**Kick-off memo: combat robot with hammer arm**

Our team is entering a radio-controlled robot league, and the machine will also represent us at open days. We need a combat robot with an overhead hammer arm. We build one a year.

**Targets**
- Weight class: 55 kg, ready to fight.
- It passes a 700 mm arena gate and stands on a 1,200 mm trolley with the hammer down.
- It crosses 10 mm steps between floor plates, drives at 1.5 m/s or more, and turns on the spot at a tyre friction of 0.8.
- Electrical supply: 24 V, to suit our chargers, giving 1,070 W for 0.1 h.
- The hammer puts 150 J into an opponent 400 mm high in front, and can also strike behind. A full blow that misses must damage nothing. We want 30 blows with their returns per fight.
- Thrown on its back, it rights itself within 10 s. Landings reach 10 g.
- Loss of signal stops drive and weapon. With the armour on, one person can cut the power, release stored energy and block the hammer.
- Everything used up in a fight is replaced or recharged within 20 minutes.

**Cost**
€7,000 for material and bought parts. Our own hours are not charged.

**Shop and suppliers**
We are a general metalworking shop with welding, machining, sawing, sheet bending, rolling and painting. Within reach are laser and waterjet cutters, gear cutters, heat treaters, grinders, foundries, forges, plastics moulders, printing bureaus, anodisers, circuit-board houses, metal stockists, and fluid-power and drive dealers.

---

**What the fight asks for**

At 55 kg the robot weighs 540 N, so a 10 g landing is 5.4 kN. The hardest load is our own: a full hammer blow that meets nothing. The hammer must also work both ways, because it rights the robot.

**Gas for the hammer, electricity for the wheels**

I want about 137 N m at 19 rad/s, which is 2.6 kW. An electric hammer would need several motors like the 400 W drive units, and those weigh 3.75 kg each with gearbox. A catalogue ISO 15552 cylinder, 63 mm bore and 130 mm stroke, gives 3.43 kN at 11 bar and weighs 2.3 kg. A special actuator would spend the budget for no gain.

A blow and its return fill 0.665 litre. At 11 bar gauge that is about 14.4 g of carbon dioxide, counted as an ideal gas, so a 0.57 kg bottle gives 39 pairs before losses. Air at 200 bar in a 0.8 litre bottle would give about 19, short of the 30 asked.

**Rack and pinion under the pivot**

The arm swings 161° from rest to rest. A plain crank would keep only cos 80°, or 17 %, of its torque at the ends, just where righting begins. A rack keeps its 40 mm lever throughout: 137 N m forwards and 123 N m back, where the rod takes some of the piston area.

The pinion has 20 teeth of module 4, 40 mm wide. Rack and pinion are C45, and the pinion is to be induction-hardened, which isn't in the model yet. The cylinder lies lengthwise below the rack and drives it through a yoke. Its push acts 71 mm below the pitch line, so two bronze gibs guide the rack and keep that tilting moment off the rod.

**An arm 620 mm long**

The head's centre is 620 mm from the pivot, which makes the robot about 1,010 mm long with the arm down. A striking tip stands out 106 mm below the head: an M16 screw in an aluminium sleeve, 0.3 kg together. The head and its bolts (about 1.65 kg) give 0.63 kg m², the tip 0.12, the bars 0.27 and the rest 0.04: 1.06 in all. At 18.9 rad/s that is 190 J.

**Stopping a blow that misses**

The exhaust throttles are to be set by measured speed and sealed for 22 rad/s at most.
- Arm: 1.06 × 22² / 2 = 257 J.
- Gas still pushing through 25 mm: 86 J.
- Weight: 11 J. Total: 354 J.

A 50 × 63 mm polyurethane cone on the arm is rated at 60 J, so cones alone fail by a factor of almost six. A hydraulic absorber of 310 J therefore faces each end of the rack, and the cone takes the rest. The piston keeps 3.5 mm in hand at both ends.

The absorber's force is 310 J / (0.025 m × 0.85) = 14.6 kN. Less the cylinder's share, the teeth see up to 11.5 kN, or 460 N m. The two 45 × 4 mm bars are weakest across the root screws and dowel, at 1,812 mm³: 254 MPa. Mild steel would yield there, so they are 450 HB wear plate. Two 15 × 4 mm stays at 30° lead each absorber's thrust into the frame at 8.4 kN, 140 MPa, in S355. Even with pinned ends they would buckle only at 10.8 kN.

The price is height. Braking begins with the head's lower end 560 mm above the floor, and the striking tip at 476 mm. A shorter stroke would start later but load the teeth more in proportion.

**Four wheels, two motors**

Four 150 mm wheels keep grip when one end is lifted. One 24 V, 400 W gearmotor per side drives both its wheels by chain, which saves two motors. At 214 rpm the robot runs at 1.68 m/s.

In a straight push the tyres slip at 540 × 0.8 / 2 × 0.075 = 16 N m a side. In a turn on the spot they also slip sideways, so only 76 % of that grip opposes the motors: 12 N m a side, or about 13 with the chains' losses. The motors are rated at 15 N m and give 24 N m at the 35 A limit. Each axle slides in slots to tighten its own chain.

**Welded frame, screwed armour**

For one robot, moulds and castings make no sense, and a machined hull would waste metal. The frame is 20 × 3 mm steel angle, sawn and welded, with laser-cut plates where the drives sit. Only the two centre rails, which take the absorbers' thrust, are welded up from laser-cut strips of S355. Square-edged angle lets walls and decks lie flat, and M6 threads go straight into its legs.

The four walls are 1.5 mm titanium, 3.0 kg together. Steel that thick would weigh 5.2 kg. Titanium is dear, so it stays on the walls; decks, covers and floors are aluminium. Rubber cones on the sides bring the width to 595 mm.

**Safe in the pits**

A hatch in the left deck covers the removable power link, the gas dump valve and a 10 mm lock pin that goes through both pivot supports and both arm bars, in one hole with the hammer laid forward and in another with it laid back. The bottle's own valve is turned with an 8 mm T-key through a hole in the left wall. On signal loss the controller stops the motors, and a small board drops both valve coils, so the exhaust-centre valve vents the cylinder.

**Leads, hoses and service**

The leads to the power link run along the left drive plate and those to valve and aerial along the right, in clips. Sheet guards part the chains from packs and vessels, and nothing runs along the arm. Packs sit on one floor panel and gas vessels on another, each held by six screws. Loops in the leads and the dump hose let the panels down by 130 mm. The tank's large hose is first pulled off through a plugged hand hole.

**Order of assembly**

Weld, drill, ream and paint the frame. Fit gearmotors, wheels and chains, then absorbers, cylinder, guides and rack. Electronics, loaded floor panels, walls and covers follow. The arm is built on the bench, meshed on timing marks and hung on its pin. Guards, decks and hatch close the hull. Lock nuts or thread lock hold nearly all screws against shock.

**Check against the brief**
- 55 kg: to be tested. The first estimate was 48.5 kg, but with 2 mm walls and 3 mm decks and covers the pieces would add up to an estimated 55.7 kg with a full bottle and no striking tip. Walls of 1.5 mm titanium save 4.0 × 0.5 / 2 = 1.0 kg, decks and covers of 2 mm save 2.4 / 3 = 0.8 kg, and the tip adds 0.3 kg. That makes 54.2 kg, at the price of thinner armour, and leaves only 0.8 kg for leads, hoses, welds and paint. Those four must be added up before release, and mass taken out elsewhere if they come to more. The finished robot must be weighed.
- Gate and trolley: met, 595 mm and about 1,010 mm.
- 10 mm steps: met, 13.7 mm under the floor's screw heads.
- 1.5 m/s: met at rated speed, 1.68 m/s. Turning: met within the motors' rated torque, 13 against 15 N m.
- 1,070 W for 0.1 h: 107 Wh from packs of 168 Wh nominal, each 20 × 1.2 = 24 V. Capacity at 45 A is to be tested.
- 150 J at 400 mm: to be tested. The bare head would get there with 44 % of the braking stroke used, which leaves about 105 of the 190 J if the absorber brakes evenly. The striking tip, 106 mm longer, lands with the arm at 31° and 19.5 % used: 190 × 0.805 = 153 J. That is little in hand, and about half of the blow's force then pushes across the tip, so both its strength and the energy of the blow are to be tested. Its bending at the head must be worked out first, and may call for a thicker sleeve. Opponents lower than 400 mm get less, and the tip never goes below about 76 mm.
- Striking behind: met, with 123 N m.
- Missed blow: 354 J, of which the tip brings 30, against 370 J on paper, to be tested. The centre rail's corner is estimated at 265 MPa, where S235 would yield. Both centre rails are therefore S355, like the stays, and welded up from laser-cut strips, because square-edged angle this small is normally stocked only in S235.
- 30 blows: 39 on paper. Cooling and dead volume are to be tested. The pressure left in the chilled bottle after 432 g should be calculated beforehand; a larger bottle would cool less.
- Righting in 10 s: to be tested. Lifting a 50 kg hull about its rear edge takes 490 × 0.35 / 0.96 × 0.61 = 109 N m, against 123 N m before friction. At a friction of 0.1 the gibs alone take 2 × 0.1 × 71 / 176 = 8 %, which leaves 113 N m: too little to rely on. Righting over the front edge, with the 137 N m push, has to be worked out instead. The regulator must not be set below 11 bar.
- 10 g landings: to be tested. The floor panels were kept thin to save mass, so their bending under packs and vessels is still to be calculated, and ribs added if they need them.
- Signal loss: to be tested with the wheels lifted. Making safe with the armour on: met with the hammer laid forward or back; the bottle valve needs its key. With one pin hole only, a hammer laid back would have to be swung over unblocked, so the supports and the left guard have a second one for that position, and the supports are 7 mm wider behind to hold it.
- 20 minutes: to be tested, with charged spare packs and a full spare bottle, which aren't in the parts list yet.
- €7,000: not costed; the parts list must be priced before ordering. Stock angle, flat laser-cut parts, a catalogue cylinder, two motors instead of four and titanium on the walls only all serve it.

design.py (build123d, millimetres) builds the pieces and their assembly, and ends with product, the parts list, where each made piece names the folder of its shop programs. Its other words: bodies: what moves as one, the first standing still; joins: how the copies of a body hold; joints: a tree, each at 0 in the pose drawn; after: joints that move first; holds_by: the pair that keeps a setting, or hand, or load; flexible: thin and springy; stops: copies that meet at the end of a range; couples: gears, screws, belts and cables; followers: pushed along until they touch; rolls: how it runs on the floor; cables: drawn only; order: each copy with the way it comes from, and how far; show: about six seconds of the product at work; comes_out: pulls right out; along: threaded on before the wire is fixed; bends: pressed aside as the other moves; yearly: how many are made in a year; spec: the ratings, loads, sizes and flows of such a product; drives: what moves each axis; tools: tool points with their payload; tolerances: datums, sizes and fits that matter, by piece. Part 1 of 4:

FILE: design.py
"""Combat robot with an overhead hammer: welded frame, screwed armour, four chain-driven wheels, gas cylinder with rack and pinion."""

from functools import cache
from math import acos, asin, atan2, cos, degrees, hypot, pi, radians, sin, sqrt, tan

from build123d import *


# ---------------------------------------------------------------- body and armour
BODY_L, BODY_W, DECK_TOP = 699, 469, 206
CLEARANCE, SKIRT = 15, 4  # under the walls, which reach below the frame to shield the edges of the floor
WALL_T, DECK_T, COVER_T, PANEL_T, FLOOR_T = 1.5, 2, 2, 2, 1.5
FRAME_X, FRAME_Y = BODY_L / 2 - WALL_T, BODY_W / 2 - WALL_T
FRAME_LOW, FRAME_TOP = CLEARANCE + SKIRT, DECK_TOP - DECK_T
LEG, LEG_T, GAUGE = 20, 3, 10  # square-edged angle DIN 1022 LS 20 x 3, which has no root fillet, and its line of tapped holes
ROW_LOW, ROW_TOP = FRAME_LOW + GAUGE, FRAME_TOP - GAUGE
EDGE_X, EDGE_Y = FRAME_X - GAUGE, FRAME_Y - GAUGE
POST_Z, POST_L = (FRAME_LOW + FRAME_TOP) / 2, FRAME_TOP - FRAME_LOW - 2 * LEG
FLAT_W, UPRIGHT_GAP, SIDE_LUG_L, REAR_LUG_L, LUG_EDGE, UPRIGHT_LUG_T = 20, 0.2, 28, 22, 6, 4  # wall uprights and the lugs behind their ends
CLEAR = {3: 3.4, 4: 4.5, 5: 5.5, 6: 6.6, 8: 9, 10: 10.5, 12: 13, 16: 17}  # clearance holes
PITCH = {3: 0.5, 4: 0.7, 5: 0.8, 6: 1, 8: 1.25, 12: 1.75, 16: 2}

SIDE_PITCH = 85
SIDE_ROW = [-286] + [-241 + k * SIDE_PITCH for k in range(7)]
SIDE_CONES = SIDE_ROW[2], SIDE_ROW[6]
SIDE_TOP_ROW = [x for x in SIDE_ROW if x not in SIDE_CONES]
SIDE_COLUMN_X, SIDE_COLUMN = -8, (50, 108, 166)
END_ROW, END_COLUMN = (-200, -100, 0, 100, 200), (64, 154)
REAR_COLUMN = SIDE_COLUMN[0], POST_Z, 2 * POST_Z - SIDE_COLUMN[0]
CORNER_LEG, CORNER_T, CORNER_Z = 25, 2, (CLEARANCE + FRAME_TOP) / 2
DECK_OUTER_ROW, DECK_INNER_ROW, DECK_END_ROW = (-303, -195, -105, 44, 141, 303), (-227, -124, 108, 216), (114, 180)
DECK_INNER_Y, DECK_MIDDLE = 98, (-10, 160)
DECK_SPARE_HOLE, DECK_SMALL_HOLES = (263, -207), ((-5, -133), (-5, -195))
FLOOR_SIDE_ROW, FLOOR_END_Y, FLOOR_TAB_X = (-312, -115, 115, 312), 160, 95
PANEL_SEAM_X, PANEL_END_Y, PANEL_TAB, PANEL_MIDDLE_X, FLOOR_GAP = -97, 50, 15, {1: 120, -1: -251}, 0.5  # two panels between the drive plates
VENT_W, VENT_L, VENT_PITCH, VENT_Y, VENT_BANKS = 11, 82, 18, 169, ((0, 9), (-292, 3), (292, 3))  # air for the motors: middle and count
WHEEL_OPENING, KEY_HOLE, HAND_HOLE, HAND_HOLE_AT = (112, 41), 14, 48, (301, -72)

SPINE_Y, EDGING_W, EDGING_H = 90, 25, 17
SPINE_IN, SPINE_TOP = SPINE_Y - EDGING_W, FRAME_TOP + EDGING_H
COVER_TOP = SPINE_TOP + COVER_T
COVER_ROW, COVER_ROW_Y, COVER_END_Y = (68, 180, 313), 78, 46
FRONT_COVER, REAR_COVER = (55, 346), (-BODY_L / 2, -55)
COVER_HOLE_D, COVER_HOLE_AT = 10, (95, -66)
PAD_L, PAD_T, PAD_SCREW, PAD_EDGES, PAD_NEWTONS = 40, 6, 11, (337, REAR_COVER[0]), 15000  # strike pads under the cones
END_BAR_W, END_BAR_H = 5, EDGING_H - PAD_T
TRIM_W, TRIM_H, TRIM_X, TRIM_SCREW_Y, TRIM_THREAD = 8, EDGING_H - 1, 341.5, 58, 9
CONE_D, CONE_H, CONE_TIP_R, CONE_STUD = 50, 63, 9, 16
CONE_SQUEEZE, CONE_NEWTONS, CONE_JOULES = 44, 6000, 60  # the two on the arm are cellular polyurethane, which gives 70 % of its height
LAMP_AT, AERIAL_AT, PANEL_THREAD = (-291, 179), (44, -205), 8
AERIAL_LINE = [(0, 0), (-9, 33), (-34, 89), (-58, 155), (-75, 226), (-88, 295), (-98, 386), (-95, 472), (-88, 530)]

HATCH_X, HATCH_L, HATCH_W, HATCH_T = 242, 185, 85, 2
HINGE_Y, HINGE_Z, HINGE_L, HINGE_SCREW_X, HINGE_SCREW_Y = 146, DECK_TOP + 4, 120, 48, 16
HATCH_EDGE, HATCH_LIFT, LEAF_T = 4, 2, 4  # the plate's near edge and underside, from the hinge pin; the leaf under it
HATCH_AJAR, HATCH_OPEN = 25, 100
MAGNET_AT, MAGNET_D = (-66, 73), 10
HATCH_SLOT, HATCH_SLOT_AT = (18, 3), (-28, 66)
PULL_AT, PULL_SIZE, PULL_PAD_T = (4, 57), (30, 28), 4
HATCH_OPENING = 198, 326, 153, 210  # over the link shelf, which shields the wheel

# ---------------------------------------------------------------- hammer
PIVOT_Z = 254
BAR_H, BAR_T, BAR_GAP, BAR_FRONT, BAR_ROOT_R = 45, 4, 42, 658, 35
BAR_Y = BAR_GAP / 2 + BAR_T
TIE_AT, SPACER_AT, CONE_AT, HEAD_AT = 61, 182, 327, 620  # along the arm
LOCK_R, LOCK_PIN_D, LOCK_PIN_L, LOCK_CLIP_Z, CLIP_WIRE = 45.5, 10, 150, 123.5, 2
RING_Z, RING_HOLE, RING_D, RING_WIRE = 144, 3.5, 25, 1.6  # its pull ring
BAR_ROW = 14
BAR_SPARE_HOLES = (92, 0), (107, 0), (472, BAR_ROW), (472, -BAR_ROW)
SPACER_L, CARRIER_L, CARRIER_SCREW_X = 16, 50, 18
HEAD_L, HEAD_D, HEAD_END_D, HEAD_WAIST, HEAD_BOLT_X = 186, 78, 47, 64, 24
HEAD_WASHER_T = 2.5
INSERT_D, INSERT_L, INSERT_BORE, INSERT_PRESS = 32, 22, 16, 0.08
TIP_SCREW, TIP_SCREW_L, TIP_D, TIP_L = 16, 110, 26, 90  # the striking tip is a screw in a sleeve
TIE_D, TIE_FLANGE_D, TIE_FLANGE_T = 20, 24, 6
CONE_REACH = BAR_H / 2 + CONE_H - CONE_TIP_R
ARM_ANGLE = degrees(atan2(CONE_REACH, CONE_AT) + asin((COVER_TOP + CONE_TIP_R - PIVOT_Z) / hypot(CONE_AT, CONE_REACH)))
SWING = 180 - 2 * ARM_ANGLE  # from one cone touching to the other
OVERSWING = degrees(CONE_SQUEEZE / hypot(CONE_AT, CONE_REACH))

MODULE, TEETH, PRESSURE_ANGLE, BACKLASH, FACE_W = 4, 20, 20, 0.15, 40
PITCH_R, TOOTH_PITCH = MODULE * TEETH / 2, pi * MODULE
PINION_HUB_D = 66
MARK_D, MARK_DEPTH, MARK_R, MARK_Z, MARK_TEETH = 3, 0.5, 38.5, 15, TEETH // 4  # timing marks, which meet with the arm level
ROOT_SCREWS, ROOT_DOWEL_X = (23, 13.5), 22  # the bushes' flanges keep the dowels in
THREAD_DEPTH, DOWEL_SINK = 14, 12  # in pinion, spacer and carrier
PIN_D, PIN_BORE, PIN_PLAY, PIN_L, PIN_FLAT_Y, PIN_FLAT_W, PIN_FLAT_DEPTH = 20, 12, 0.04, 128, 37.5, 10, 1
BUSH_D, BUSH_L, BUSH_FLANGE_D, BUSH_FLANGE_T, BUSH_PRESS, BUSH_CLOSES = 26, 22, 40, 4, 0.06, 0.05
SHIM_T, END_FLOAT, LEAD_IN = 0.5, 0.6, 1.5
BOSS_D, BOSS_T, BOSS_BOLT_R = 74, 8, 26
BOSS_HUB_D = 30  # a ring spanner passes between hub and nuts
PILOT_D, PILOT_L, PILOT_PLAY, BOSS_PIN_D, BOSS_PIN_L, BOSS_PIN_AT = 24, 4.5, 0.04, 4, 12, 19
SUPPORT_T, GUARD_T, BRACKET_T = 5, 5, 3
SUPPORT_Y = SPINE_IN - SUPPORT_T
BOSS_L = SUPPORT_Y - BAR_Y - BUSH_FLANGE_T - END_FLOAT / 2  # faced to suit the welded frame
GUARD_SCREWS = 31, 27
FOOT = SPINE_TOP - PIVOT_Z
SUPPORT_OUTLINE = [(-47, 41), (54, 41), (54, -149), (22, -149), (-47, -62), (-47, -8), (-54, 0), (-54, 30)]  # reaches below the cover, and is wider behind for the second lock hole
SUPPORT_WINDOW = [(-33, -50), (40, -50), (40, -140)]
BRACKET_OUTLINE = [(0, 56), (49, -20), (49, FOOT), (-49, FOOT), (-49, -20)]
GUARD_OUTLINE = [(-46, FOOT), (46, FOOT), (68, 3), (53, 12), (62, 19), (53, 25), (63, 33), (47, 37), (50, 52), (36, 47), (31, 61), (20, 52), (11, 63), (2, 53),
                 (-9, 62), (-15, 52), (-27, 59), (-32, 48), (-53, 50), (-48, 36), (-59, 30), (-52, 16), (-68, 3)]

# Rack, guide and ISO 15552 cylinder, 63 x 130
RACK_TEETH, RACK_H = 14, 28
POCKET_X, POCKET_L, POCKET_W, POCKET_DEPTH = 32, 100, 20, 10  # lightens it, ahead of the yoke
RACK_L = RACK_TEETH * TOOTH_PITCH
RACK_X = PITCH_R * radians(ARM_ANGLE) - MARK_TEETH * TOOTH_PITCH
RACK_LOW = PIVOT_Z - PITCH_R + MODULE - RACK_H
GIB_L, GIB_W, GIB_T, GIB_PLAY, GIB_Z = 304, 20, 4, 0.1, 197
GROOVE_DEPTH, RACK_FLOAT = 5, 0.6
GIB_Y = FACE_W / 2 - GROOVE_DEPTH + RACK_FLOAT
GIB_SCREW_Y, GIB_SCREWS = 29, (-140, -70, 0, 70, 140)
RIB_L, RIB_W, RIB_T, RIB_Y, RIB_H = 100, 15, 2, FACE_W / 2 + 1.5, SPINE_TOP - GIB_Z - GIB_T
BEARER_X, BEARER_T = 198, 6
GUIDE_T, GUIDE_EDGES, GUIDE_END, GUIDE_SCREW_X = 12, (FACE_W / 2 + 1, 36), BEARER_X - 1, BEARER_X - LEG / 2
GUIDE_EAR_Y, GUIDE_EAR_EDGE, LUG_X, LUG_T, SHIM_W = 48, 57, -27, 6, 12
GUIDE_LOW = GIB_Z - GUIDE_T
SEAT_Z = GUIDE_LOW - SHIM_T
LUG_HOLE_Y = GUIDE_EAR_Y - SUPPORT_Y + LEG / 2
YOKE_X, YOKE_L, YOKE_W, YOKE_T, YOKE_FOOT, YOKE_SCREW_X, YOKE_CHIN, YOKE_ROOT_R = RACK_X - 58, 60, 30, 20, 14, 20, 15, 2
CYLINDER_X, CYLINDER_Z, CYLINDER_L, CYLINDER_SQUARE, CYLINDER_CAP = 54, 143, 251, 75, 36
CYLINDER_BORE, STROKE, CYLINDER_BOLTS, SPIGOT_D, SPIGOT_L, ROD_D, ROD_THREAD_L, ROD_STANDOUT = 63, 130, 56.5, 45, 4, 20, 32, 37
ROD_SHOULDER = YOKE_X + YOKE_T / 2
NOSE_T, NOSE_SLOT, NOSE_WINDOW, NOSE_WINDOW_Y = 10, 32, (44, 16), 42
NOSE_X = CYLINDER_X - NOSE_T / 2
TAIL_X, TAIL_W, TAIL_T, TAIL_FLANGE, TAIL_DROP, TAIL_SCREW = CYLINDER_X + CYLINDER_L, 76, 2, 18, 54, (12, 12)
BAR_PRESSURE, RELIEF_PRESSURE = 11, 12

# A shock absorber, size 33-25, faces each end of the rack and brakes a missed blow; it is at full stroke when the cone is squeezed
ABSORBER_D, ABSORBER_PITCH, ABSORBER_L, ABSORBER_STROKE, ABSORBER_STANDOUT = 33, 1.5, 83, 25, 30
ABSORBER_JOULES, ABSORBER_NEWTONS = 310, 14600
ABSORBER_HEAD_D, ABSORBER_HEAD_L, ABSORBER_ROD_D, ABSORBER_BORE, ABSORBER_GLAND, ABSORBER_PISTON_L = 25, 12, 10, 20, 15, 10
ABSORBER_RING_D, ABSORBER_RING_T = 40, 6.5
ABSORBER_Z = RACK_LOW + (RACK_H - 2.25 * MODULE) / 2  # the middle of the rack's end, under the teeth
RACK_BACK = RACK_L / 2 - RACK_X
RACK_END = RACK_BACK + PITCH_R * radians(OVERSWING)
ABSORBER_OUT = {1: ABSORBER_STROKE, -1: RACK_END - RACK_BACK}  # the stroke that each has left with the arm at rest
BEARER_HALF = SPINE_Y - LEG_T
BEARER_SIDE = [(37, -21), (43, -15.5), (BEARER_HALF, -15.5), (BEARER_HALF, 0.5), (40, 0.5), (28, 10.5), (12, 21)]  # from the absorber's axis
STAY_W, STAY_T, STAY_Y, STAY_ANGLE = 15, 4, 25, 30
STAY_L = (BEARER_HALF - STAY_Y) / sin(radians(STAY_ANGLE))

# ---------------------------------------------------------------- wheel drive
WHEEL_D, WHEEL_W, WHEEL_Y, WHEEL_RIM_D, WHEEL_FLOAT, AXLE_X = 150, 35, 155, 112, 0.6, 200
AXLE_Z = WHEEL_D / 2
AXLE_D, AXLE_PLAY, AXLE_Y, AXLE_L = 15, 0.04, 86, 123
KEY, KEY_SINK, KEY_L, KEY_AT = 5, 3, 18, 12  # DIN 6885 A 5 x 5; from the axle's inner end
HUB_D, HUB_PIN_D, HUB_PIN_Y = 32, 5, 148
PLATE_Y, PLATE_T = 119, 3
HANGER_FOOT, HANGER_HEAD, HANGER_BELLY = 11, 7, [(12, -38), (24, -12), (24, 12), (12, 38)]  # half widths
PLATE_OUT, HANGER_OUT = PLATE_Y + PLATE_T, FRAME_Y - LEG
AXLE_HOLE, AXLE_SLOT = 22, 6  # each axle slides along the robot to tighten its own chain
BEARING_BOLTS, BEARING_HOLE, BEARING_FOOT, BEARING_H, GRUB_Z = 53, 7, 6.5, 18.5, 15.5  # KFL002
HUB_Y = PLATE_OUT + BEARING_H + WHEEL_FLOAT / 2, HANGER_OUT - PLATE_T - BEARING_H - WHEEL_FLOAT / 2  # between the inner rings
CHAIN_PITCH, SPROCKET_TEETH, ROLLER_D, TOOTH_W, SPROCKET_L, SPROCKET_SCREW_Z = 9.525, 16, 6.35, 5.3, 18, 12  # ISO 606 06B-1
SPROCKET_R = CHAIN_PITCH / 2 / sin(pi / SPROCKET_TEETH)
FRONT_SPAN, REAR_SPAN = 13, 30  # chain pitches between centres
MOTOR_X = ((REAR_SPAN * CHAIN_PITCH) ** 2 - (FRONT_SPAN * CHAIN_PITCH) ** 2) / (4 * AXLE_X)
MOTOR_Z = AXLE_Z + sqrt((FRONT_SPAN * CHAIN_PITCH) ** 2 - (AXLE_X - MOTOR_X) ** 2)
MOTOR_D, MOTOR_BACK, MOTOR_OUT, WORM_DROP, MOTOR_BOLTS, MOTOR_HOLE, MOTOR_SLOT = 101, 196, 52, 30, 50, 24, 5
MOTOR_LIFT = 22  # it goes in this much higher, between the lugs of the wall upright
MOTOR_POSTS = 20 - MOTOR_BACK, 12, 28  # terminals: along the motor, to each side, above the output shaft
FRONT_CHAIN_Y = 107
SHOULDER_Y = FRONT_CHAIN_Y + TOOTH_W / 2
REAR_CHAIN_Y = FRONT_CHAIN_Y - SPROCKET_L
DOUBLE_L = SPROCKET_L + TOOTH_W
CHAIN_GUARD_ENDS, CHAIN_GUARD_STEP, CHAIN_GUARD_LOW, CHAIN_GUARD_TOP, CHAIN_GUARD_EDGE, CHAIN_GUARD_T = (-244, 244), (-100, 118), 40, 149, 116.5, 0.8
STANDOFF_L, STANDOFF_STUD, STANDOFFS = 40, 8, ((-234, 105), (-60, 48), (234, 110))
CHAIN_GUARD_Y = PLATE_Y - STANDOFF_L - CHAIN_GUARD_T
PLATE_REAR_TOP, PLATE_FRONT_TOP, PLATE_HUMP, RISER_W, RISER_R = 115, 152, (14, 26, 8), 30, 20
PLATE_WINDOWS = [[(-333, 31), (-240, 31), (-240, 103), (-333, 103)], [(-160, 31), (-66, 31), (-66, 103), (-160, 103)],
                 [(-54, 31), (76, 31), (44, 80), (44, 100), (-22, 120), (-54, 103)], [(122, 31), (160, 31), (160, 124), (122, 124)],  # the gearmotor stands on the web between these two
                 [(240, 31), (274, 31), (274, 124), (240, 124)],
                 [(172, 95), (228, 95), (228, 124), (172, 124)], [(172, 31), (228, 31), (228, 55), (172, 55)],
                 [(-228, 31), (-172, 31), (-172, 55), (-228, 55)], [(314, 31), (335, 31), (335, 62), (314, 105)]]
SHELF_SCREWS, SHELF_SCREW_Z, CLIP_SCREWS, CLIP_SCREW_Z = (150, 235, 290), 133, (-2, 123), 140
CLIP_Y, CLIP_Z, CLIP_BORE, CLIP_T = PLATE_Y - 8, 158, 13, 2
MOTOR_CLIP_X, CENTRE_GAUGE = -150, DECK_INNER_Y - SPINE_Y + LEG_T  # from the centre rail's inner edge, and from its top
GROMMET_AT, GROMMET_D, GROMMET_BORE, GROMMET_LIP = (296, 100), 20, 13, 2

# ---------------------------------------------------------------- gas
VESSEL_D, VESSEL_X, VESSEL_L, VESSEL_END_R, NECK_D, NECK_L, LINER_T = 70, -45, 290, 18, 26, 8, 2
VESSEL_Y = VESSEL_D / 2 + LINER_T
LINER_SQUEEZE = 0.4  # under the strap, as much on the floor, and on each stop's pad
VESSEL_Z = FRAME_LOW + VESSEL_Y - LINER_SQUEEZE
GAS_X = 294  # bottle valve, regulator and the tank's large hose
STRAP_W, STRAP_T, STRAP_ROW, STRAP_FOOT, STRAP_SCREW = 20, 1.5, (20, 160), 21, 11
STOP_W, STOP_H, STOP_FOOT, STOP_T, STOP_SCREW, STOP_PAD_T, STOP_PAD_LOW = 136, 48, 26, 3, 16, 3, 8
STOP_X = {1: VESSEL_X + VESSEL_L + STOP_PAD_T - LINER_SQUEEZE, -1: VESSEL_X - STOP_PAD_T + LINER_SQUEEZE}
G14, G38, GAS_BORE = 13.2, 16.7, 5  # ISO 228 G1/4 and G3/8
CO2_THREAD, CO2_OUTLET_L, BOTTLE_VALVE = 21.8, 13, 24  # DIN 477 no. 6, W21.8 x 1/14
SHELF_TOP, SHELF_T, SHELF_DROP, SHELF_EDGES, BEND_R = 156, 3, 34, {1: 212, -1: 208}, 4
VALVE_SHELF, LINK_SHELF, HANGER_NOTCH = (130, 248), (197, 326), (18, 4)
VALVE_X, VALVE_Y, VALVE_H, VALVE_W, VALVE_PORT, VALVE_COIL = CYLINDER_X + CYLINDER_L / 2, -155, 32, 40, 12, 90
VALVE_SCREWS = (-33, -8), (33, 8)  # their nuts hang behind and inboard of the tyre's crown
VALVE_Z = SHELF_TOP + VALVE_H / 2
ELBOW_Y, ELBOW_L = -52, 24
PORT_X = CYLINDER_L / 2 - CYLINDER_CAP / 2
ELBOW_RISE = degrees(atan2(VALVE_Z - CYLINDER_Z, PORT_X - VALVE_PORT))
DUMP_AT, DUMP_SCREW_X, DUMP_FOOT_Y, DUMP_AXIS, SERVICE_FOOT_T = (238, 175), 17, -28, 13, 4
LINK_AT, LINK_SCREW_X, LINK_POLE_Y, LINK_DEPTH = (300, 171), 15, 8, 34
STOW_AT, STOW_HOLE, STOW_BORE = (310, 200), 17, 9.8

# ---------------------------------------------------------------- electrics
PACK_SIZE, PACK_ROW, PACK_SOCKET_AT, PACK_SOCKET = (106, 132, 54), (-271, -159), (-35, -42), (22, 12, 8)
PACK_TRAY_T, PACK_TRAY_H, FOAM_T, FOAM_SQUEEZE, PACK_STRAP_W, PACK_STRAP_T, PACK_LINER_W = 1.5, 20, 3, 1, 30, 2, 40
PACK_LOW = FRAME_LOW + PACK_TRAY_T + FOAM_T - FOAM_SQUEEZE
PACK_SCREW_Y = PACK_SIZE[1] / 2 + LINER_T + PACK_STRAP_T + STRAP_SCREW
STRAP_SCREW_Y = 2 * VESSEL_Y + STRAP_T + STRAP_SCREW
MOUNT_ROW, MOUNT_Y, MOUNT_H = (-325, -125), PLATE_Y - LEG / 2, 15
TRAY_ENDS, TRAY_T, TRAY_NOTCH, LOOM_AT = (-338, -108), 4, (-188, 26), (-218, 52)
TRAY_LOW = PLATE_REAR_TOP + MOUNT_H
TRAY_TOP = TRAY_LOW + TRAY_T
ESC_AT, ESC_SCREWS, ESC_POST_X, ESC_POST_PITCH, ESC_POST_Z, ESC_H = (-283, 20), (42, 54), 40, 15, 20, 32
RECEIVER_AT, RECEIVER_SIZE = (-290, -76), (48, 32, 18)
FUSE_AT, FUSE_STUD_X, BLOCK_AT, BLOCK_BAR_Y, BLOCK_PITCH, HOLDER_SCREW_X = (-180, 84), 15, (-160, 48), 8, 13, 31
BLADE_AT, BLADE_SCREW_Y, BLADE_POST_Y, BLADE_POST_Z = (-212, -5), 19, 10, 16
BOARD_AT, BOARD_SIZE, BOARD_T, BOARD_SCREWS, BOARD_LIFT = (-175, -66), (80, 60), 1.6, (35, 25), 6
BOARD_PLUGS = {"supply": (-22, 23), "radio": (-33, -6), "strike": (33, -8), "return": (33, 8), "left lamp": (-14, -23), "right lamp": (0, -23)}
BOARD_LOW = TRAY_TOP + BOARD_LIFT

UP, DOWN = (Align.CENTER, Align.CENTER, Align.MIN), (Align.CENTER, Align.CENTER, Align.MAX)
SIDES = (1, -1)  # left, right
X, Y, Z = Vector(1, 0, 0), Vector(0, 1, 0), Vector(0, 0, 1)


# ================================================================ features
def four(x, y):
    return [(i * x, j * y) for i in SIDES for j in SIDES]


def both_sides(row):
    return [s * v for s in SIDES for v in row]


def diamond(r):
    return [(r, 0), (0, r), (-r, 0), (0, -r)]


def facing(at, way, along=None):
    """A place whose z points along way."""
    return Plane(origin=at, z_dir=way, x_dir=along or (Y if abs(Vector(way).X) > 0.9 else X)).location


def across(x, y, z, way):
    """A place whose z points across the robot and whose y points up."""
    return facing((x, y, z), Y * way, X * -way)


def standing(y, z=0):
    """For a plate that stands lengthwise, from y towards -y."""
    return across(0, y, z, -1)


def holes(d, places):
    with Locations(*places):
        Circle(d / 2, mode=Mode.SUBTRACT)


def bores(d, depth, places):
    with Locations(*places):
        Cylinder(d / 2, depth, align=DOWN, mode=Mode.SUBTRACT)


def blind_holes(d, depth, places):
    bores(d, depth, places)
    with Locations(*places), Locations((0, 0, -depth)):
        Cone(0, d / 2, d / 2 / tan(radians(59)), align=DOWN, mode=Mode.SUBTRACT)


def tapped_holes(d, depth, places):
    bores(d, depth, places)
    blind_holes(round(d - PITCH[d], 1), depth + 2 * PITCH[d], places)


def rounded(corners, r):
    with BuildSketch(mode=Mode.PRIVATE) as shape:
        Polygon(*corners, align=None)
        fillet(shape.vertices(), r)
    return shape.sketch


def span(x0, x1, y0, y1):
    return [(x0, y0), (x1, y0), (x1, y1), (x0, y1)]


def turned(*outline):
    """A solid of revolution about z, from (radius, z) corners."""
    with BuildPart() as body:
        with BuildSketch(Plane.XZ):
            Polygon(*outline, align=None)
        revolve(axis=Axis.Z)
    return body.part


def ring(bore, outside, length):
    return turned((bore / 2, 0), (outside / 2, 0), (outside / 2, length), (bore / 2, length))


def mirrored(part, plane):
    with BuildPart() as other:
        add(mirror(part, plane, mode=Mode.PRIVATE))
    return other.part


def angle_bar(length, flat_holes=(), upright_holes=(), flat=LEG, upright=LEG, wall=LEG_T, gauge=GAUGE, mitred=False):
    """Angle along x with its heel on the axis. Holes are (x, diameter)."""
    with BuildPart() as bar:
        with BuildSketch(Plane.YZ):
            Polygon((0, 0), (flat, 0), (flat, wall), (wall, wall), (wall, upright), (0, upright), align=None)
        extrude(amount=length / 2, both=True)
        if mitred:
            with BuildSketch():
                Polygon((-length / 2, 0), (length / 2, 0), (length / 2 - flat, flat), (flat - length / 2, flat), align=None)
            extrude(amount=upright, mode=Mode.INTERSECT)
        for x, d in flat_holes:
            bores(d, wall, [facing((x, gauge, 0), -Z)])
        for x, d in upright_holes:
            bores(d, wall, [facing((x, 0, gauge), -Y)])
    return bar.part


def flat_bar(length, width, thickness, d=0, places=()):
    with BuildPart() as bar:
        Box(length, width, thickness, align=UP)
        if places:
            bores(d, thickness, [(x, y, thickness) for x, y in places])
    return bar.part


def for_screws(row, origin=0):
    """Tapped M6. In a 3 mm leg the screws are tightened to 4 N m only, and thread lock keeps them."""
    return [(x - origin, 6) for x in row]


def strip(line, radii, thickness):
    """The section of a bent strip: its inner corners and radii, with the metal on the left of the line."""
    with BuildSketch(mode=Mode.PRIVATE) as section:
        with BuildLine():
            FilletPolyline(*line, radius=radii)
            offset(amount=thickness, side=Side.LEFT)
        make_face()
    return section.sketch


# ================================================================ frame, hidden by the armour
def make_top_rail_left():
    return angle_bar(2 * FRAME_X, for_screws(DECK_OUTER_ROW), for_screws(SIDE_TOP_ROW) + [(x, CLEAR[8]) for x in SIDE_CONES], mitred=True)


def make_top_rail_right():
    return mirrored(make_top_rail_left(), Plane.YZ)


def make_bottom_rail_right():
    return angle_bar(2 * FRAME_X, for_screws(FLOOR_SIDE_ROW), for_screws(SIDE_ROW), mitred=True)


def make_bottom_rail_left():
    return mirrored(make_bottom_rail_right(), Plane.YZ)


def make_top_cross_rail():
    with BuildPart() as rail:
        add(angle_bar(2 * FRAME_Y, for_screws(both_sides(DECK_END_ROW)), for_screws(END_ROW), mitred=True))
        bores(CLEAR[3], LEG_T, [facing((s * TRIM_SCREW_Y, FRAME_X - TRIM_X, 0), -Z) for s in SIDES])
    return rail.part


def make_bottom_cross_rail():
    return angle_bar(2 * FRAME_Y, for_screws(both_sides((PANEL_END_Y, FLOOR_END_Y))), for_screws(END_ROW), mitred=True)


def make_corner_post_a():
    return angle_bar(POST_L, for_screws(SIDE_COLUMN, POST_Z), for_screws(END_COLUMN, POST_Z))


def make_corner_post_b():
    return mirrored(make_corner_post_a(), Plane.YZ)


def middle(row):
    return (row[0] + row[-1]) / 2


def make_front_upright():
    """Welded in, under the place where the hammer lands."""
    return angle_bar(POST_L, for_screws(END_COLUMN, POST_Z))


def wall_upright(column):
    """Lies on a welded lug at each end and is screwed to both, so that the gearmotor or the electronics tray behind it can be drawn out."""
    with BuildPart() as upright:
        add(flat_bar(POST_L - 2 * UPRIGHT_GAP, FLAT_W, LEG_T, CLEAR[6], [(z - POST_Z, 0) for z in column[::2]]))
        bores(6, LEG_T, [(column[1] - POST_Z, 0, LEG_T)])
    return upright.part


def make_side_upright():
    return wall_upright(SIDE_COLUMN)


def make_rear_upright():
    return wall_upright(REAR_COLUMN)


def upright_lug(length):
    """Its hole is on the z axis, and its far end laps the rail."""
    with BuildPart() as lug:
        with BuildSketch():
            Polygon(*span(LUG_EDGE - length, LUG_EDGE, -FLAT_W / 2, FLAT_W / 2), align=None)
            holes(6, [(0, 0)])
        extrude(amount=UPRIGHT_LUG_T)
    return lug.part


def make_side_lug():
    return upright_lug(SIDE_LUG_L)


def make_rear_lug():
    return upright_lug(REAR_LUG_L)


def make_centre_rail():
    """Lies under the deck. With the web welded under its inner edge it makes an angle of S355."""
    return flat_bar(2 * (FRAME_X - LEG), LEG, LEG_T, 6, [(x, CENTRE_GAUGE - LEG / 2) for x in DECK_INNER_ROW])


def make_centre_web():
    return flat_bar(2 * (FRAME_X - LEG), LEG - LEG_T, LEG_T, 6, [(MOTOR_CLIP_X, (LEG + LEG_T) / 2 - CENTRE_GAUGE)])


def make_edging():
    return angle_bar(BODY_L, for_screws(both_sides(COVER_ROW)), flat=EDGING_W, upright=EDGING_H, gauge=SPINE_Y - COVER_ROW_Y)


def make_deck_bearer():
    return angle_bar(2 * (HANGER_OUT - DECK_MIDDLE[1]), for_screws([0]))


def make_guide_bearer():
    """Stands between the centre rails, with a shock absorber through its eye and two lugs for the ends of the guides."""
    with BuildPart() as bearer:
        with BuildSketch():
            add(rounded(BEARER_SIDE + [(-y, z) for y, z in reversed(BEARER_SIDE)], 2))
            holes(ABSORBER_D + 0.5, [(0, 0)])
        extrude(amount=BEARER_T)
    return bearer.part


def make_absorber_stay():
    """Two lead an absorber's thrust from its bearer into the centre rails. The end on the bearer is at the origin."""
    heel, toe = STAY_T / 2 * tan(radians(STAY_ANGLE)), STAY_T / 2 / tan(radians(STAY_ANGLE))
    with BuildPart() as stay:
        with BuildSketch():
            Polygon((-heel, -STAY_T / 2), (STAY_L + toe, -STAY_T / 2), (STAY_L - toe, STAY_T / 2), (heel, STAY_T / 2), align=None)
        extrude(amount=STAY_W / 2, both=True)
    return stay.part


def make_end_bar():
    return flat_bar(2 * (SPINE_Y - LEG_T), END_BAR_W, END_BAR_H)


def make_tab():
    return flat_bar(LEG, LEG, LEG_T, 6, [(0, 0)])


def make_guide_lug():
    """Carries a rack guide just behind the mesh, and at each end."""
    return flat_bar(LEG, LEG, LUG_T, 6, [(0, LUG_HOLE_Y)])


def make_strike_pad():
    """The outer edge lies on the y axis. The two inner holes take the cylinder's tail bracket."""
    with BuildPart() as pad:
        with BuildSketch():
            Polygon(*span(-PAD_L, 0, -SPINE_IN, SPINE_IN), align=None)
            holes(6, [(-PAD_SCREW, s * COVER_END_Y) for s in SIDES])
            holes(6, [(TAIL_X + TAIL_SCREW[0] - PAD_EDGES[0], s * TAIL_SCREW[1]) for s in SIDES])
        extrude(amount=PAD_T)
    return pad.part


def bearing_slots(turn):
    """For the axle and its bearing's two bolts, whose square necks slide in them."""
    SlotCenterToCenter(AXLE_SLOT, AXLE_HOLE, mode=Mode.SUBTRACT)
    with PolarLocations(BEARING_BOLTS / 2, 2, start_angle=turn, rotate=False):
        RectangleRounded(AXLE_SLOT + BEARING_HOLE, BEARING_HOLE, 0.5, mode=Mode.SUBTRACT)


def make_drive_plate():
    end, toe, riser = FRAME_X - LEG_T, FRAME_X - LEG, DECK_MIDDLE[0] - GAUGE + LEG_T
    step, under_deck = FRAME_LOW + LEG_T, FRAME_TOP - LEG_T
    crown, base, rise = PLATE_HUMP
    hump = [(MOTOR_X + x, PLATE_FRONT_TOP + z) for x, z in ((base, 0), (crown, rise), (-crown, rise), (-base, 0))]
    with BuildPart() as plate:
        with BuildSketch() as outline:
            Polygon((-end, step), (-toe, step), (-toe, FRAME_LOW), (toe, FRAME_LOW), (toe, step), (end, step), (end, 65), (end - 42, PLATE_FRONT_TOP), *hump,
                    (riser + RISER_W, PLATE_FRONT_TOP), (riser + RISER_W, under_deck), (riser, under_deck), (riser, PLATE_FRONT_TOP),
                    (riser - 45, PLATE_REAR_TOP), (-end, PLATE_REAR_TOP), align=None)
            fillet(outline.vertices().sort_by_distance((riser + RISER_W, PLATE_FRONT_TOP))[0], RISER_R)
            for window in PLATE_WINDOWS:
                add(rounded(window, 8), mode=Mode.SUBTRACT)
            with Locations(*[(s * AXLE_X, AXLE_Z) for s in SIDES]):
                bearing_slots(0)
            holes(GROMMET_D, [GROMMET_AT, (GAS_X, VESSEL_Z)])
            holes(6, [(x, SHELF_SCREW_Z) for x in SHELF_SCREWS] + [(x, CLIP_SCREW_Z) for x in CLIP_SCREWS] + list(STANDOFFS))
            with Locations((MOTOR_X, MOTOR_Z)):  # the motor slides down to slacken both chains at once
                with Locations((0, (MOTOR_LIFT - MOTOR_SLOT) / 2)):
                    SlotCenterToCenter(MOTOR_LIFT + MOTOR_SLOT, MOTOR_HOLE, rotation=90, mode=Mode.SUBTRACT)
                with Locations(*four(MOTOR_BOLTS / 2, MOTOR_BOLTS / 2)):
                    SlotCenterToCenter(MOTOR_SLOT, CLEAR[6], rotation=90, mode=Mode.SUBTRACT)
        extrude(amount=PLATE_T)
    return plate.part


def make_hanger():
    low, top = FRAME_LOW - AXLE_Z, FRAME_TOP - AXLE_Z
    side = [(HANGER_FOOT, low), *HANGER_BELLY, (HANGER_HEAD, top)]
    with BuildPart() as hanger:
        with BuildSketch():
            Polygon(*side, *[(-x, y) for x, y in reversed(side)], align=None)
            bearing_slots(90)
        extrude(amount=PLATE_T)
    return hanger.part


# The lock pin lies in the gap under the tooth that points along the arm; it has one hole for the arm laid forward and one for it laid back
LOCK_IN_ARM, *LOCK_HOLES = [(LOCK_R * cos(a), LOCK_R * sin(a)) for a in (-pi / TEETH, radians(ARM_ANGLE) - pi / TEETH, radians(180 - ARM_ANGLE) - pi / TEETH)]
BOSS_PINS = [(s * BOSS_PIN_AT, BOSS_PIN_AT) for s in SIDES]


def make_pivot_support():
    with BuildPart() as support:
        with BuildSketch():
            add(rounded(SUPPORT_OUTLINE, 2))
            add(rounded(SUPPORT_WINDOW, 8), mode=Mode.SUBTRACT)
            holes(PILOT_D, [(0, 0)])
            holes(BOSS_PIN_D, BOSS_PINS)
            holes(CLEAR[8], diamond(BOSS_BOLT_R))
            holes(5, four(*GUARD_SCREWS))
            holes(CLEAR[LOCK_PIN_D], LOCK_HOLES)
        extrude(amount=SUPPORT_T)
    return support.part


def make_nose_plate():
    """Takes the cylinder's thrust: ISO 15552 spigot and bolt square. The rod comes up through the slot."""
    top, low = SEAT_Z - CYLINDER_Z, -CYLINDER_SQUARE / 2
    with BuildPart() as plate:
        with BuildSketch():
            Polygon(*span(-SUPPORT_Y, SUPPORT_Y, low, top), align=None)
            holes(SPIGOT_D + 0.5, [(0, 0)])
            Polygon(*span(-NOSE_SLOT / 2, NOSE_SLOT / 2, low, 0), align=None, mode=Mode.SUBTRACT)
            holes(CLEAR[8], four(CYLINDER_BOLTS / 2, CYLINDER_BOLTS / 2))
            with Locations(*[(s * NOSE_WINDOW_Y, -6) for s in SIDES]):
                SlotOverall(*NOSE_WINDOW, rotation=90, mode=Mode.SUBTRACT)
        extrude(amount=NOSE_T)
        tapped_holes(6, 15, [facing((s * GUIDE_EAR_Y, top, NOSE_T / 2), Y) for s in SIDES])
    return plate.part


# ================================================================ armour
SIDE_WALL_SCREWS = [(x, ROW_TOP) for x in SIDE_TOP_ROW] + [(x, ROW_LOW) for x in SIDE_ROW]
END_WALL_SCREWS = [(y, z) for y in END_ROW for z in (ROW_LOW, ROW_TOP)]
DECK_SCREWS = [(x, EDGE_Y) for x in DECK_OUTER_ROW] + [(x, DECK_INNER_Y) for x in DECK_INNER_ROW] + [(s * EDGE_X, y) for s in SIDES for y in DECK_END_ROW] + [DECK_MIDDLE]
FRONT_COVER_SCREWS = [(x, s * COVER_ROW_Y) for x in COVER_ROW for s in SIDES] + [(PAD_EDGES[0] - PAD_SCREW, s * COVER_END_Y) for s in SIDES]
REAR_COVER_SCREWS = [(-x, s * COVER_ROW_Y) for x in COVER_ROW for s in SIDES] + [(PAD_EDGES[1] + PAD_SCREW, s * COVER_END_Y) for s in SIDES]
SEAM_Y = PLATE_Y + PLATE_T / 2
SIDE_FLOOR_TABS = [(e * FLOOR_TAB_X, PLATE_OUT + LEG / 2) for e in SIDES]
SIDE_FLOOR_SCREWS = [(x, EDGE_Y) for x in FLOOR_SIDE_ROW] + [(e * EDGE_X, FLOOR_END_Y) for e in SIDES] + SIDE_FLOOR_TABS
PANEL_TABS = {e: [(x, PLATE_Y - LEG / 2) for x in (PANEL_SEAM_X + e * PANEL_TAB, PANEL_MIDDLE_X[e])] for e in SIDES}  # the gas panel lies ahead
PANEL_SCREWS = {e: [(x, s * y) for x, y in (*PANEL_TABS[e], (e * EDGE_X, PANEL_END_Y)) for s in SIDES] for e in SIDES}
PACK_SCREWS = [(x, s * PACK_SCREW_Y) for x in PACK_ROW for s in SIDES]
VESSEL_SCREWS = [(x, s * STRAP_SCREW_Y) for x in STRAP_ROW for s in SIDES]
STOP_SCREWS = [(x + e * STOP_SCREW, s * VESSEL_Y) for e, x in STOP_X.items() for s in SIDES]
HINGE_SCREWS = [(HATCH_X + s * HINGE_SCREW_X, HINGE_Y - HINGE_SCREW_Y) for s in SIDES]


def make_side_wall_right():
    with BuildPart() as wall:
        with BuildSketch():
            Polygon(*span(-BODY_L / 2, BODY_L / 2, CLEARANCE, FRAME_TOP), align=None)
            holes(CLEAR[6], SIDE_WALL_SCREWS + [(x, z) for x in (-EDGE_X, SIDE_COLUMN_X, EDGE_X) for z in SIDE_COLUMN])
            holes(CLEAR[8], [(x, ROW_TOP) for x in SIDE_CONES])
        extrude(amount=WALL_T)
    return wall.part


def make_side_wall_left():
    """The bottle's valve is worked through the hole with an 8 mm T-key, from beside the robot as it stands on its wheels"""
    with BuildPart() as wall:
        add(make_side_wall_right())
        bores(KEY_HOLE, WALL_T, [(GAS_X, VESSEL_Z, WALL_T)])
    return wall.part


def end_wall(column):
    with BuildPart() as wall:
        with BuildSketch():
            Polygon(*span(-FRAME_Y, FRAME_Y, CLEARANCE, FRAME_TOP), align=None)
            holes(CLEAR[6], END_WALL_SCREWS + [(s * EDGE_Y, z) for s in SIDES for z in END_COLUMN] + [(0, z) for z in column])
        extrude(amount=WALL_T)
    return wall.part


def make_front_wall():
    return end_wall(END_COLUMN)


def make_rear_wall():
    return end_wall(REAR_COLUMN)


def make_corner_angle_a():
    return angle_bar(FRAME_TOP - CLEARANCE, [(z - CORNER_Z, CLEAR[6]) for z in SIDE_COLUMN], [(z - CORNER_Z, CLEAR[6]) for z in END_COLUMN],
                     CORNER_LEG, CORNER_LEG, CORNER_T, GAUGE + WALL_T + CORNER_T)


def make_corner_angle_b():
    return mirrored(make_corner_angle_a(), Plane.YZ)


def deck_sketch(side):
    with BuildSketch(mode=Mode.PRIVATE) as deck:
        add(rounded(span(-BODY_L / 2, BODY_L / 2, *sorted((side * (SPINE_Y + 0.5), side * BODY_W / 2))), 1))
        holes(CLEAR[6], [(x, side * y) for x, y in DECK_SCREWS])
        holes(PANEL_THREAD + 0.3, [(LAMP_AT[0], side * LAMP_AT[1])])
    return deck.sketch


def make_deck_left():
    with BuildPart() as deck:
        with BuildSketch():
            add(deck_sketch(1))
            add(rounded(span(*HATCH_OPENING), 6), mode=Mode.SUBTRACT)
            holes(MAGNET_D + 4, [(HATCH_X + MAGNET_AT[0], HINGE_Y + MAGNET_AT[1])])
            holes(CLEAR[4], HINGE_SCREWS)
        extrude(amount=DECK_T)
    return deck.part


def make_deck_right():
    with BuildPart() as deck:
        with BuildSketch():
            add(deck_sketch(-1))
            holes(PANEL_THREAD + 0.3, [AERIAL_AT])
            holes(CLEAR[4], [DECK_SPARE_HOLE])
            holes(CLEAR[3], DECK_SMALL_HOLES)
        extrude(amount=DECK_T)
    return deck.part


def cover(ends, screws, way):
    with BuildPart() as plate:
        with BuildSketch():
            add(rounded(span(*ends, -SPINE_Y, SPINE_Y), 1))
            holes(CLEAR[6], screws)
            holes(COVER_HOLE_D, [(way * COVER_HOLE_AT[0], COVER_HOLE_AT[1])])
        extrude(amount=COVER_T)
    return plate.part


def make_front_cover():
    return cover(FRONT_COVER, FRONT_COVER_SCREWS, 1)


def make_rear_cover():
    return cover(REAR_COVER, REAR_COVER_SCREWS, -1)


def make_front_trim():
    with BuildPart() as trim:
        Box(2 * SPINE_IN - 2, TRIM_W, TRIM_H, align=UP)
        tapped_holes(3, TRIM_THREAD, [facing((s * TRIM_SCREW_Y, 0, 0), -Z) for s in SIDES])
    return trim.part


def floor_plate(x0, x1, y0, y1, thickness, screws):
    # Underside up
    with BuildPart() as plate:
        with BuildSketch():
            add(rounded(span(x0 + FLOOR_GAP, x1 - FLOOR_GAP, y0 + FLOOR_GAP, y1 - FLOOR_GAP), 2))
            holes(CLEAR[6], screws)
        extrude(amount=thickness)
    return plate.part


def make_side_floor():
    with BuildPart() as floor:
        add(floor_plate(-FRAME_X, FRAME_X, SEAM_Y, FRAME_Y, FLOOR_T, SIDE_FLOOR_SCREWS))
        with BuildSketch():
            with Locations(*[(e * AXLE_X, WHEEL_Y + WHEEL_W / 2) for e in SIDES]):
                RectangleRounded(*WHEEL_OPENING, 4)
            for x, count in VENT_BANKS:
                with Locations((x, VENT_Y)), GridLocations(VENT_PITCH, 0, count, 1):
                    SlotOverall(VENT_L, VENT_W, rotation=90)
        extrude(amount=FLOOR_T, mode=Mode.SUBTRACT)
    return floor.part


def make_battery_panel():
    """Drops out on six screws, with both packs on it."""
    return floor_plate(-FRAME_X, PANEL_SEAM_X, -SEAM_Y, SEAM_Y, PANEL_T, PANEL_SCREWS[-1] + PACK_SCREWS)


def make_gas_panel():
    """Drops out on six screws, with bottle and tank on it, once the tank's large hose is pulled off through the hand hole."""
    with BuildPart() as panel:
        add(floor_plate(PANEL_SEAM_X, FRAME_X, -SEAM_Y, SEAM_Y, PANEL_T, PANEL_SCREWS[1] + VESSEL_SCREWS + STOP_SCREWS))
        bores(HAND_HOLE, PANEL_T, [(HAND_HOLE_AT[0], -HAND_HOLE_AT[1], PANEL_T)])
    return panel.part

def guard(lock_hole):
    with BuildPart() as plate:
        with BuildSketch():
            add(rounded(GUARD_OUTLINE, 0.8))
            holes(CLEAR[8], diamond(BOSS_BOLT_R))
            holes(CLEAR[5], four(*GUARD_SCREWS))
            if lock_hole:
                holes(CLEAR[LOCK_PIN_D], LOCK_HOLES)
        extrude(amount=GUARD_T)
    return plate.part


def make_guard_left():
    return guard(True)  # holes for the lock pin


def make_guard_right():
    return guard(False)


def make_guard_bracket():
    with BuildPart() as bracket:
        with BuildSketch():
            add(rounded(BRACKET_OUTLINE, 1))
            holes(CLEAR[8], diamond(BOSS_BOLT_R))
            holes(CLEAR[5], [(x, z) for x, z in four(*GUARD_SCREWS) if z < 0])
        extrude(amount=BRACKET_T)
    return bracket.part


def make_hatch():
    """The hinge pin lies along x."""
    with BuildPart() as hatch:
        with BuildSketch():
            add(rounded(span(-HATCH_L / 2, HATCH_L / 2, HATCH_EDGE, HATCH_EDGE + HATCH_W), 2))
            holes(CLEAR[4], [(s * HINGE_SCREW_X, HINGE_SCREW_Y) for s in SIDES] + [MAGNET_AT, PULL_AT])
            with Locations(HATCH_SLOT_AT):
                SlotOverall(*HATCH_SLOT, mode=Mode.SUBTRACT)
        extrude(amount=HATCH_T)
    return hatch.part


def pull_plate(thickness):
    with BuildPart() as plate:
        with BuildSketch():
            RectangleRounded(*PULL_SIZE, 2)
            holes(CLEAR[4], [(0, 0)])
        extrude(amount=thickness)
    return plate.part


def make_pull_pad():
    return pull_plate(PULL_PAD_T)


def make_pull_cap():
    return pull_plate(HATCH_T)


# ================================================================ hammer
ROOT_DOWELS = [(s * ROOT_DOWEL_X, 0) for s in SIDES]
SPACER_SCREWS = [(SPACER_AT, s * BAR_ROW) for s in SIDES]
CARRIER_SCREWS = [(CONE_AT + x, z) for x, z in four(CARRIER_SCREW_X, BAR_ROW)]
CARRIER_PINS = [(CONE_AT, s * BAR_ROW) for s in SIDES]
HEAD_BOLTS = [(HEAD_AT + s * HEAD_BOLT_X, 0) for s in SIDES]


def make_arm_bar():
    with BuildPart() as bar:
        with BuildSketch():
            add(rounded(span(0, BAR_FRONT, -BAR_H / 2, BAR_H / 2), 1))
            with BuildSketch(mode=Mode.ADD):
                Circle(BAR_ROOT_R)
                Rectangle(2 * BAR_ROOT_R, BAR_H, mode=Mode.INTERSECT)
            holes(BUSH_D + 0.5, [(0, 0)])
            holes(CLEAR[6], four(*ROOT_SCREWS) + SPACER_SCREWS + CARRIER_SCREWS)
            holes(8, ROOT_DOWELS)
            holes(6, CARRIER_PINS)
            holes(CLEAR[LOCK_PIN_D], [LOCK_IN_ARM])
            holes(CLEAR[12], [(TIE_AT, 0)] + HEAD_BOLTS)
            holes(5, BAR_SPARE_HOLES)
        extrude(amount=BAR_T)
    return bar.part


def both_faces(points, origin=0):
    return [facing((x - origin, y, s * BAR_GAP / 2), Z * s) for x, y in points for s in SIDES]


def tooth_gap():
    """One involute gap, centred on x."""
    alpha, base = radians(PRESSURE_ANGLE), PITCH_R * cos(radians(PRESSURE_ANGLE))
    root, tip = PITCH_R - 1.25 * MODULE, PITCH_R + MODULE + 0.5
    involute = lambda a: tan(a) - a
    half = lambda r: (TOOTH_PITCH / 2 + BACKLASH) / (2 * PITCH_R) - involute(alpha) + involute(acos(min(base / r, 1)))
    flank = [(r * cos(half(r)), r * sin(half(r))) for r in (base + (tip - base) * (k / 6) ** 1.5 for k in range(7))]
    foot = root * cos(half(base)), root * sin(half(base))
    with BuildSketch(mode=Mode.PRIVATE) as gap:
        with BuildLine():
            Line(foot, flank[0])
            Spline(*flank)
            Line(flank[-1], (tip + 1, 0))
            mirror(about=Plane.XZ)
            ThreePointArc(foot, (root, 0), (foot[0], -foot[1]))
        make_face()
        fillet(gap.vertices().group_by(Axis.X)[0], 0.45 * MODULE)
    return gap.sketch


def make_pinion():
    with BuildPart() as pinion:
        with BuildSketch():
            Circle(PITCH_R + MODULE)
            with PolarLocations(0, TEETH, start_angle=180 / TEETH):
                add(tooth_gap(), mode=Mode.SUBTRACT)
        extrude(amount=FACE_W / 2, both=True)
        Cylinder(PINION_HUB_D / 2, BAR_GAP)
        Cylinder(BUSH_D / 2, BAR_GAP, mode=Mode.SUBTRACT)
        with Locations(*both_faces([(0, 0)])):
            Cone(BUSH_D / 2, BUSH_D / 2 + 0.6, 0.6, align=DOWN, mode=Mode.SUBTRACT)
        tapped_holes(6, THREAD_DEPTH, both_faces(four(*ROOT_SCREWS)))
        bores(8, BAR_GAP, [(x, y, BAR_GAP / 2) for x, y in ROOT_DOWELS])
        blind_holes(MARK_D, MARK_DEPTH, [(0, -MARK_R, FACE_W / 2)])
    return pinion.part


def make_pinion_bush():
    # Pressed into the pinion through the bar, which closes its bore to 20 H7
    r, seat, rim = (PIN_D + BUSH_CLOSES) / 2, (BUSH_D + BUSH_PRESS) / 2, BUSH_FLANGE_D / 2
    return turned((r + 0.5, BUSH_FLANGE_T), (rim - 1, BUSH_FLANGE_T), (rim, BUSH_FLANGE_T - 1), (rim, 0), (seat, 0), (seat, 0.5 - BUSH_L), (seat - 0.5, -BUSH_L),
                  (r, -BUSH_L), (r, BUSH_FLANGE_T - 0.5))


def make_pivot_pin():
    # Bored to lighten it; two flats take the bosses' set screws
    with BuildPart() as pin:
        Cylinder((PIN_D - PIN_PLAY) / 2, PIN_L)
        chamfer(pin.edges().filter_by(GeomType.CIRCLE), LEAD_IN)
        Cylinder(PIN_BORE / 2, PIN_L, mode=Mode.SUBTRACT)
        with Locations(*[(0, PIN_D / 2, s * PIN_FLAT_Y) for s in SIDES]):
            Box(PIN_D, 2 * PIN_FLAT_DEPTH, PIN_FLAT_W, mode=Mode.SUBTRACT)
    return pin.part


def make_pivot_boss():
    # Its pilot and two spring pins fix it to the support before the arm goes in, and the bush's flange runs on its hub
    r, hub, pilot = PIN_D / 2, BOSS_HUB_D / 2, (PILOT_D - PILOT_PLAY) / 2
    with BuildPart() as boss:
        add(turned((r + 0.5, -PILOT_L), (pilot - 0.5, -PILOT_L), (pilot, 0.5 - PILOT_L), (pilot, 0), (BOSS_D / 2, 0), (BOSS_D / 2, BOSS_T), (hub, BOSS_T),
                   (hub, BOSS_L - LEAD_IN), (hub - LEAD_IN, BOSS_L), (r + 0.5, BOSS_L), (r, BOSS_L - 0.5), (r, 0.5 - PILOT_L)))
        bores(CLEAR[8], BOSS_T, [(x, y, BOSS_T) for x, y in diamond(BOSS_BOLT_R)])
        bores(BOSS_PIN_D, BOSS_T, [(x, y, BOSS_T) for x, y in BOSS_PINS])
        bores(6, hub, [facing((0, hub, SUPPORT_Y - PIN_FLAT_Y), Y)])  # set screw
    return boss.part


def make_root_spacer():
    end, neck = BAR_GAP / 2, BAR_GAP / 2 - TIE_FLANGE_T
    half = [(CLEAR[12] / 2, end), (TIE_FLANGE_D / 2, end), (TIE_FLANGE_D / 2, neck), (TIE_D / 2, neck)]
    return turned(*half, *[(r, -z) for r, z in reversed(half)])


def make_arm_spacer():
    with BuildPart() as block:
        Box(SPACER_L, BAR_H, BAR_GAP)
        tapped_holes(6, THREAD_DEPTH, both_faces(SPACER_SCREWS, SPACER_AT))
    return block.part


def make_cone_carrier():
    with BuildPart() as block:
        Box(CARRIER_L, BAR_H, BAR_GAP)
        tapped_holes(6, THREAD_DEPTH, both_faces(CARRIER_SCREWS, CONE_AT))
        blind_holes(6, DOWEL_SINK + 2, both_faces(CARRIER_PINS, CONE_AT))
        bores(8, BAR_H, [facing((0, BAR_H / 2, 0), Y)])
    return block.part


def head_blank():
    end, seat = HEAD_L / 2, INSERT_D / 2
    half = [(0, end - INSERT_L), (seat, end - INSERT_L), (seat, end - 1), (seat + 1, end), (HEAD_END_D / 2, end), (HEAD_D / 2, HEAD_WAIST / 2)]
    return turned(*half, *[(r, -z) for r, z in reversed(half)])


def make_hammer_head():
    """Turned as a double cone about z, then milled flat on both sides to go between the bars."""
    with BuildPart() as head:
        add(head_blank())
        Box(HEAD_D, BAR_GAP, HEAD_L, mode=Mode.INTERSECT)
        bores(CLEAR[12], BAR_GAP, [facing((s * HEAD_BOLT_X, BAR_GAP / 2, 0), Y) for s in SIDES])
    return head.part


def make_head_insert():
    """Tapped M16 for a striking tip."""
    r, bore = (INSERT_D + INSERT_PRESS) / 2, INSERT_BORE / 2
    return turned((bore, 0), (r - 1, 0), (r, 1), (r, INSERT_L - 0.5), (r - 0.5, INSERT_L), (bore + 1.5, INSERT_L), (bore, INSERT_L - 1.5))


def make_tip_sleeve():
    """Stiffens the M16 screw in the head's lower insert, whose head strikes."""
    return ring(CLEAR[TIP_SCREW], TIP_D, TIP_L)


def make_lock_pin():
    # In the pits it goes from the left through both supports and both bars, up to the right guard, and is clipped inside the left support.
    # In a fight it hangs under the hatch on that clip, with its pull ring on top
    with BuildPart() as pin:
        Cylinder(LOCK_PIN_D / 2, LOCK_PIN_L, align=UP)
        chamfer(pin.edges().filter_by(GeomType.CIRCLE), 1)
        for d, z in ((CLIP_WIRE + 0.2, LOCK_CLIP_Z), (RING_HOLE, RING_Z)):
            bores(d, LOCK_PIN_D, [facing((LOCK_PIN_D / 2, 0, z), X)])
    return pin.part


# ================================================================ hammer drive
def make_rack():
    """Underside on z = 0, a gap in the middle. Its side grooves run on the gibs."""
    pitch_line, lean = RACK_H - MODULE, tan(radians(PRESSURE_ANGLE))
    half = (TOOTH_PITCH / 2 + BACKLASH) / 2
    root, mouth = half - 1.25 * MODULE * lean, half + MODULE * lean
    with BuildPart() as rack:
        with BuildSketch(Plane.XZ):
            Rectangle(RACK_L, RACK_H, align=(Align.CENTER, Align.MIN))
            with Locations((0, pitch_line)), GridLocations(TOOTH_PITCH, 0, RACK_TEETH + 1, 1):
                Polygon((-root, -1.25 * MODULE), (root, -1.25 * MODULE), (mouth, MODULE), (-mouth, MODULE), align=None, mode=Mode.SUBTRACT)
        extrude(amount=FACE_W / 2, both=True)
        with Locations(*[(0, s * FACE_W / 2, GIB_Z + GIB_T / 2 - RACK_LOW) for s in SIDES]):
            Box(RACK_L, 2 * GROOVE_DEPTH, GIB_T + 2 * GIB_PLAY, mode=Mode.SUBTRACT)
        with BuildSketch(), Locations((POCKET_X, 0)):
            SlotOverall(POCKET_L, POCKET_W)
        extrude(amount=POCKET_DEPTH, mode=Mode.SUBTRACT)
        tapped_holes(8, 13, [facing((YOKE_X - RACK_X + s * YOKE_SCREW_X, 0, 0), -Z) for s in SIDES])
        blind_holes(8, 10, [facing((YOKE_X - RACK_X, 0, 0), -Z)])
        blind_holes(MARK_D, MARK_DEPTH, [facing((MARK_TEETH * TOOTH_PITCH, -FACE_W / 2, MARK_Z), -Y)])
    return rack.part


def make_yoke():
    """The face that lies under the rack is on z = 0."""
    drop = RACK_LOW - CYLINDER_Z
    with BuildPart() as yoke:
        Box(YOKE_L, YOKE_W, YOKE_FOOT, align=DOWN)
        Box(YOKE_T, YOKE_W, drop + YOKE_CHIN, align=DOWN)
        fillet(yoke.edges().filter_by(Axis.Y).group_by(Axis.Z)[1].sort_by(Axis.X)[1:3], YOKE_ROOT_R)
        bores(CLEAR[8], YOKE_FOOT, [(s * YOKE_SCREW_X, 0, 0) for s in SIDES])
        blind_holes(8, 10, [(0, 0, 0)])
        bores(CLEAR[16], YOKE_T, [facing((YOKE_T / 2, 0, -drop), X)])
    return yoke.part


GUIDE_END_SCREWS = four(GUIDE_SCREW_X, GIB_SCREW_Y)
GUIDE_LUG_SCREWS = [(LUG_X, s * GUIDE_EAR_Y) for s in SIDES]
GUIDE_EAR_SCREWS = GUIDE_LUG_SCREWS + [(NOSE_X, s * GUIDE_EAR_Y) for s in SIDES]
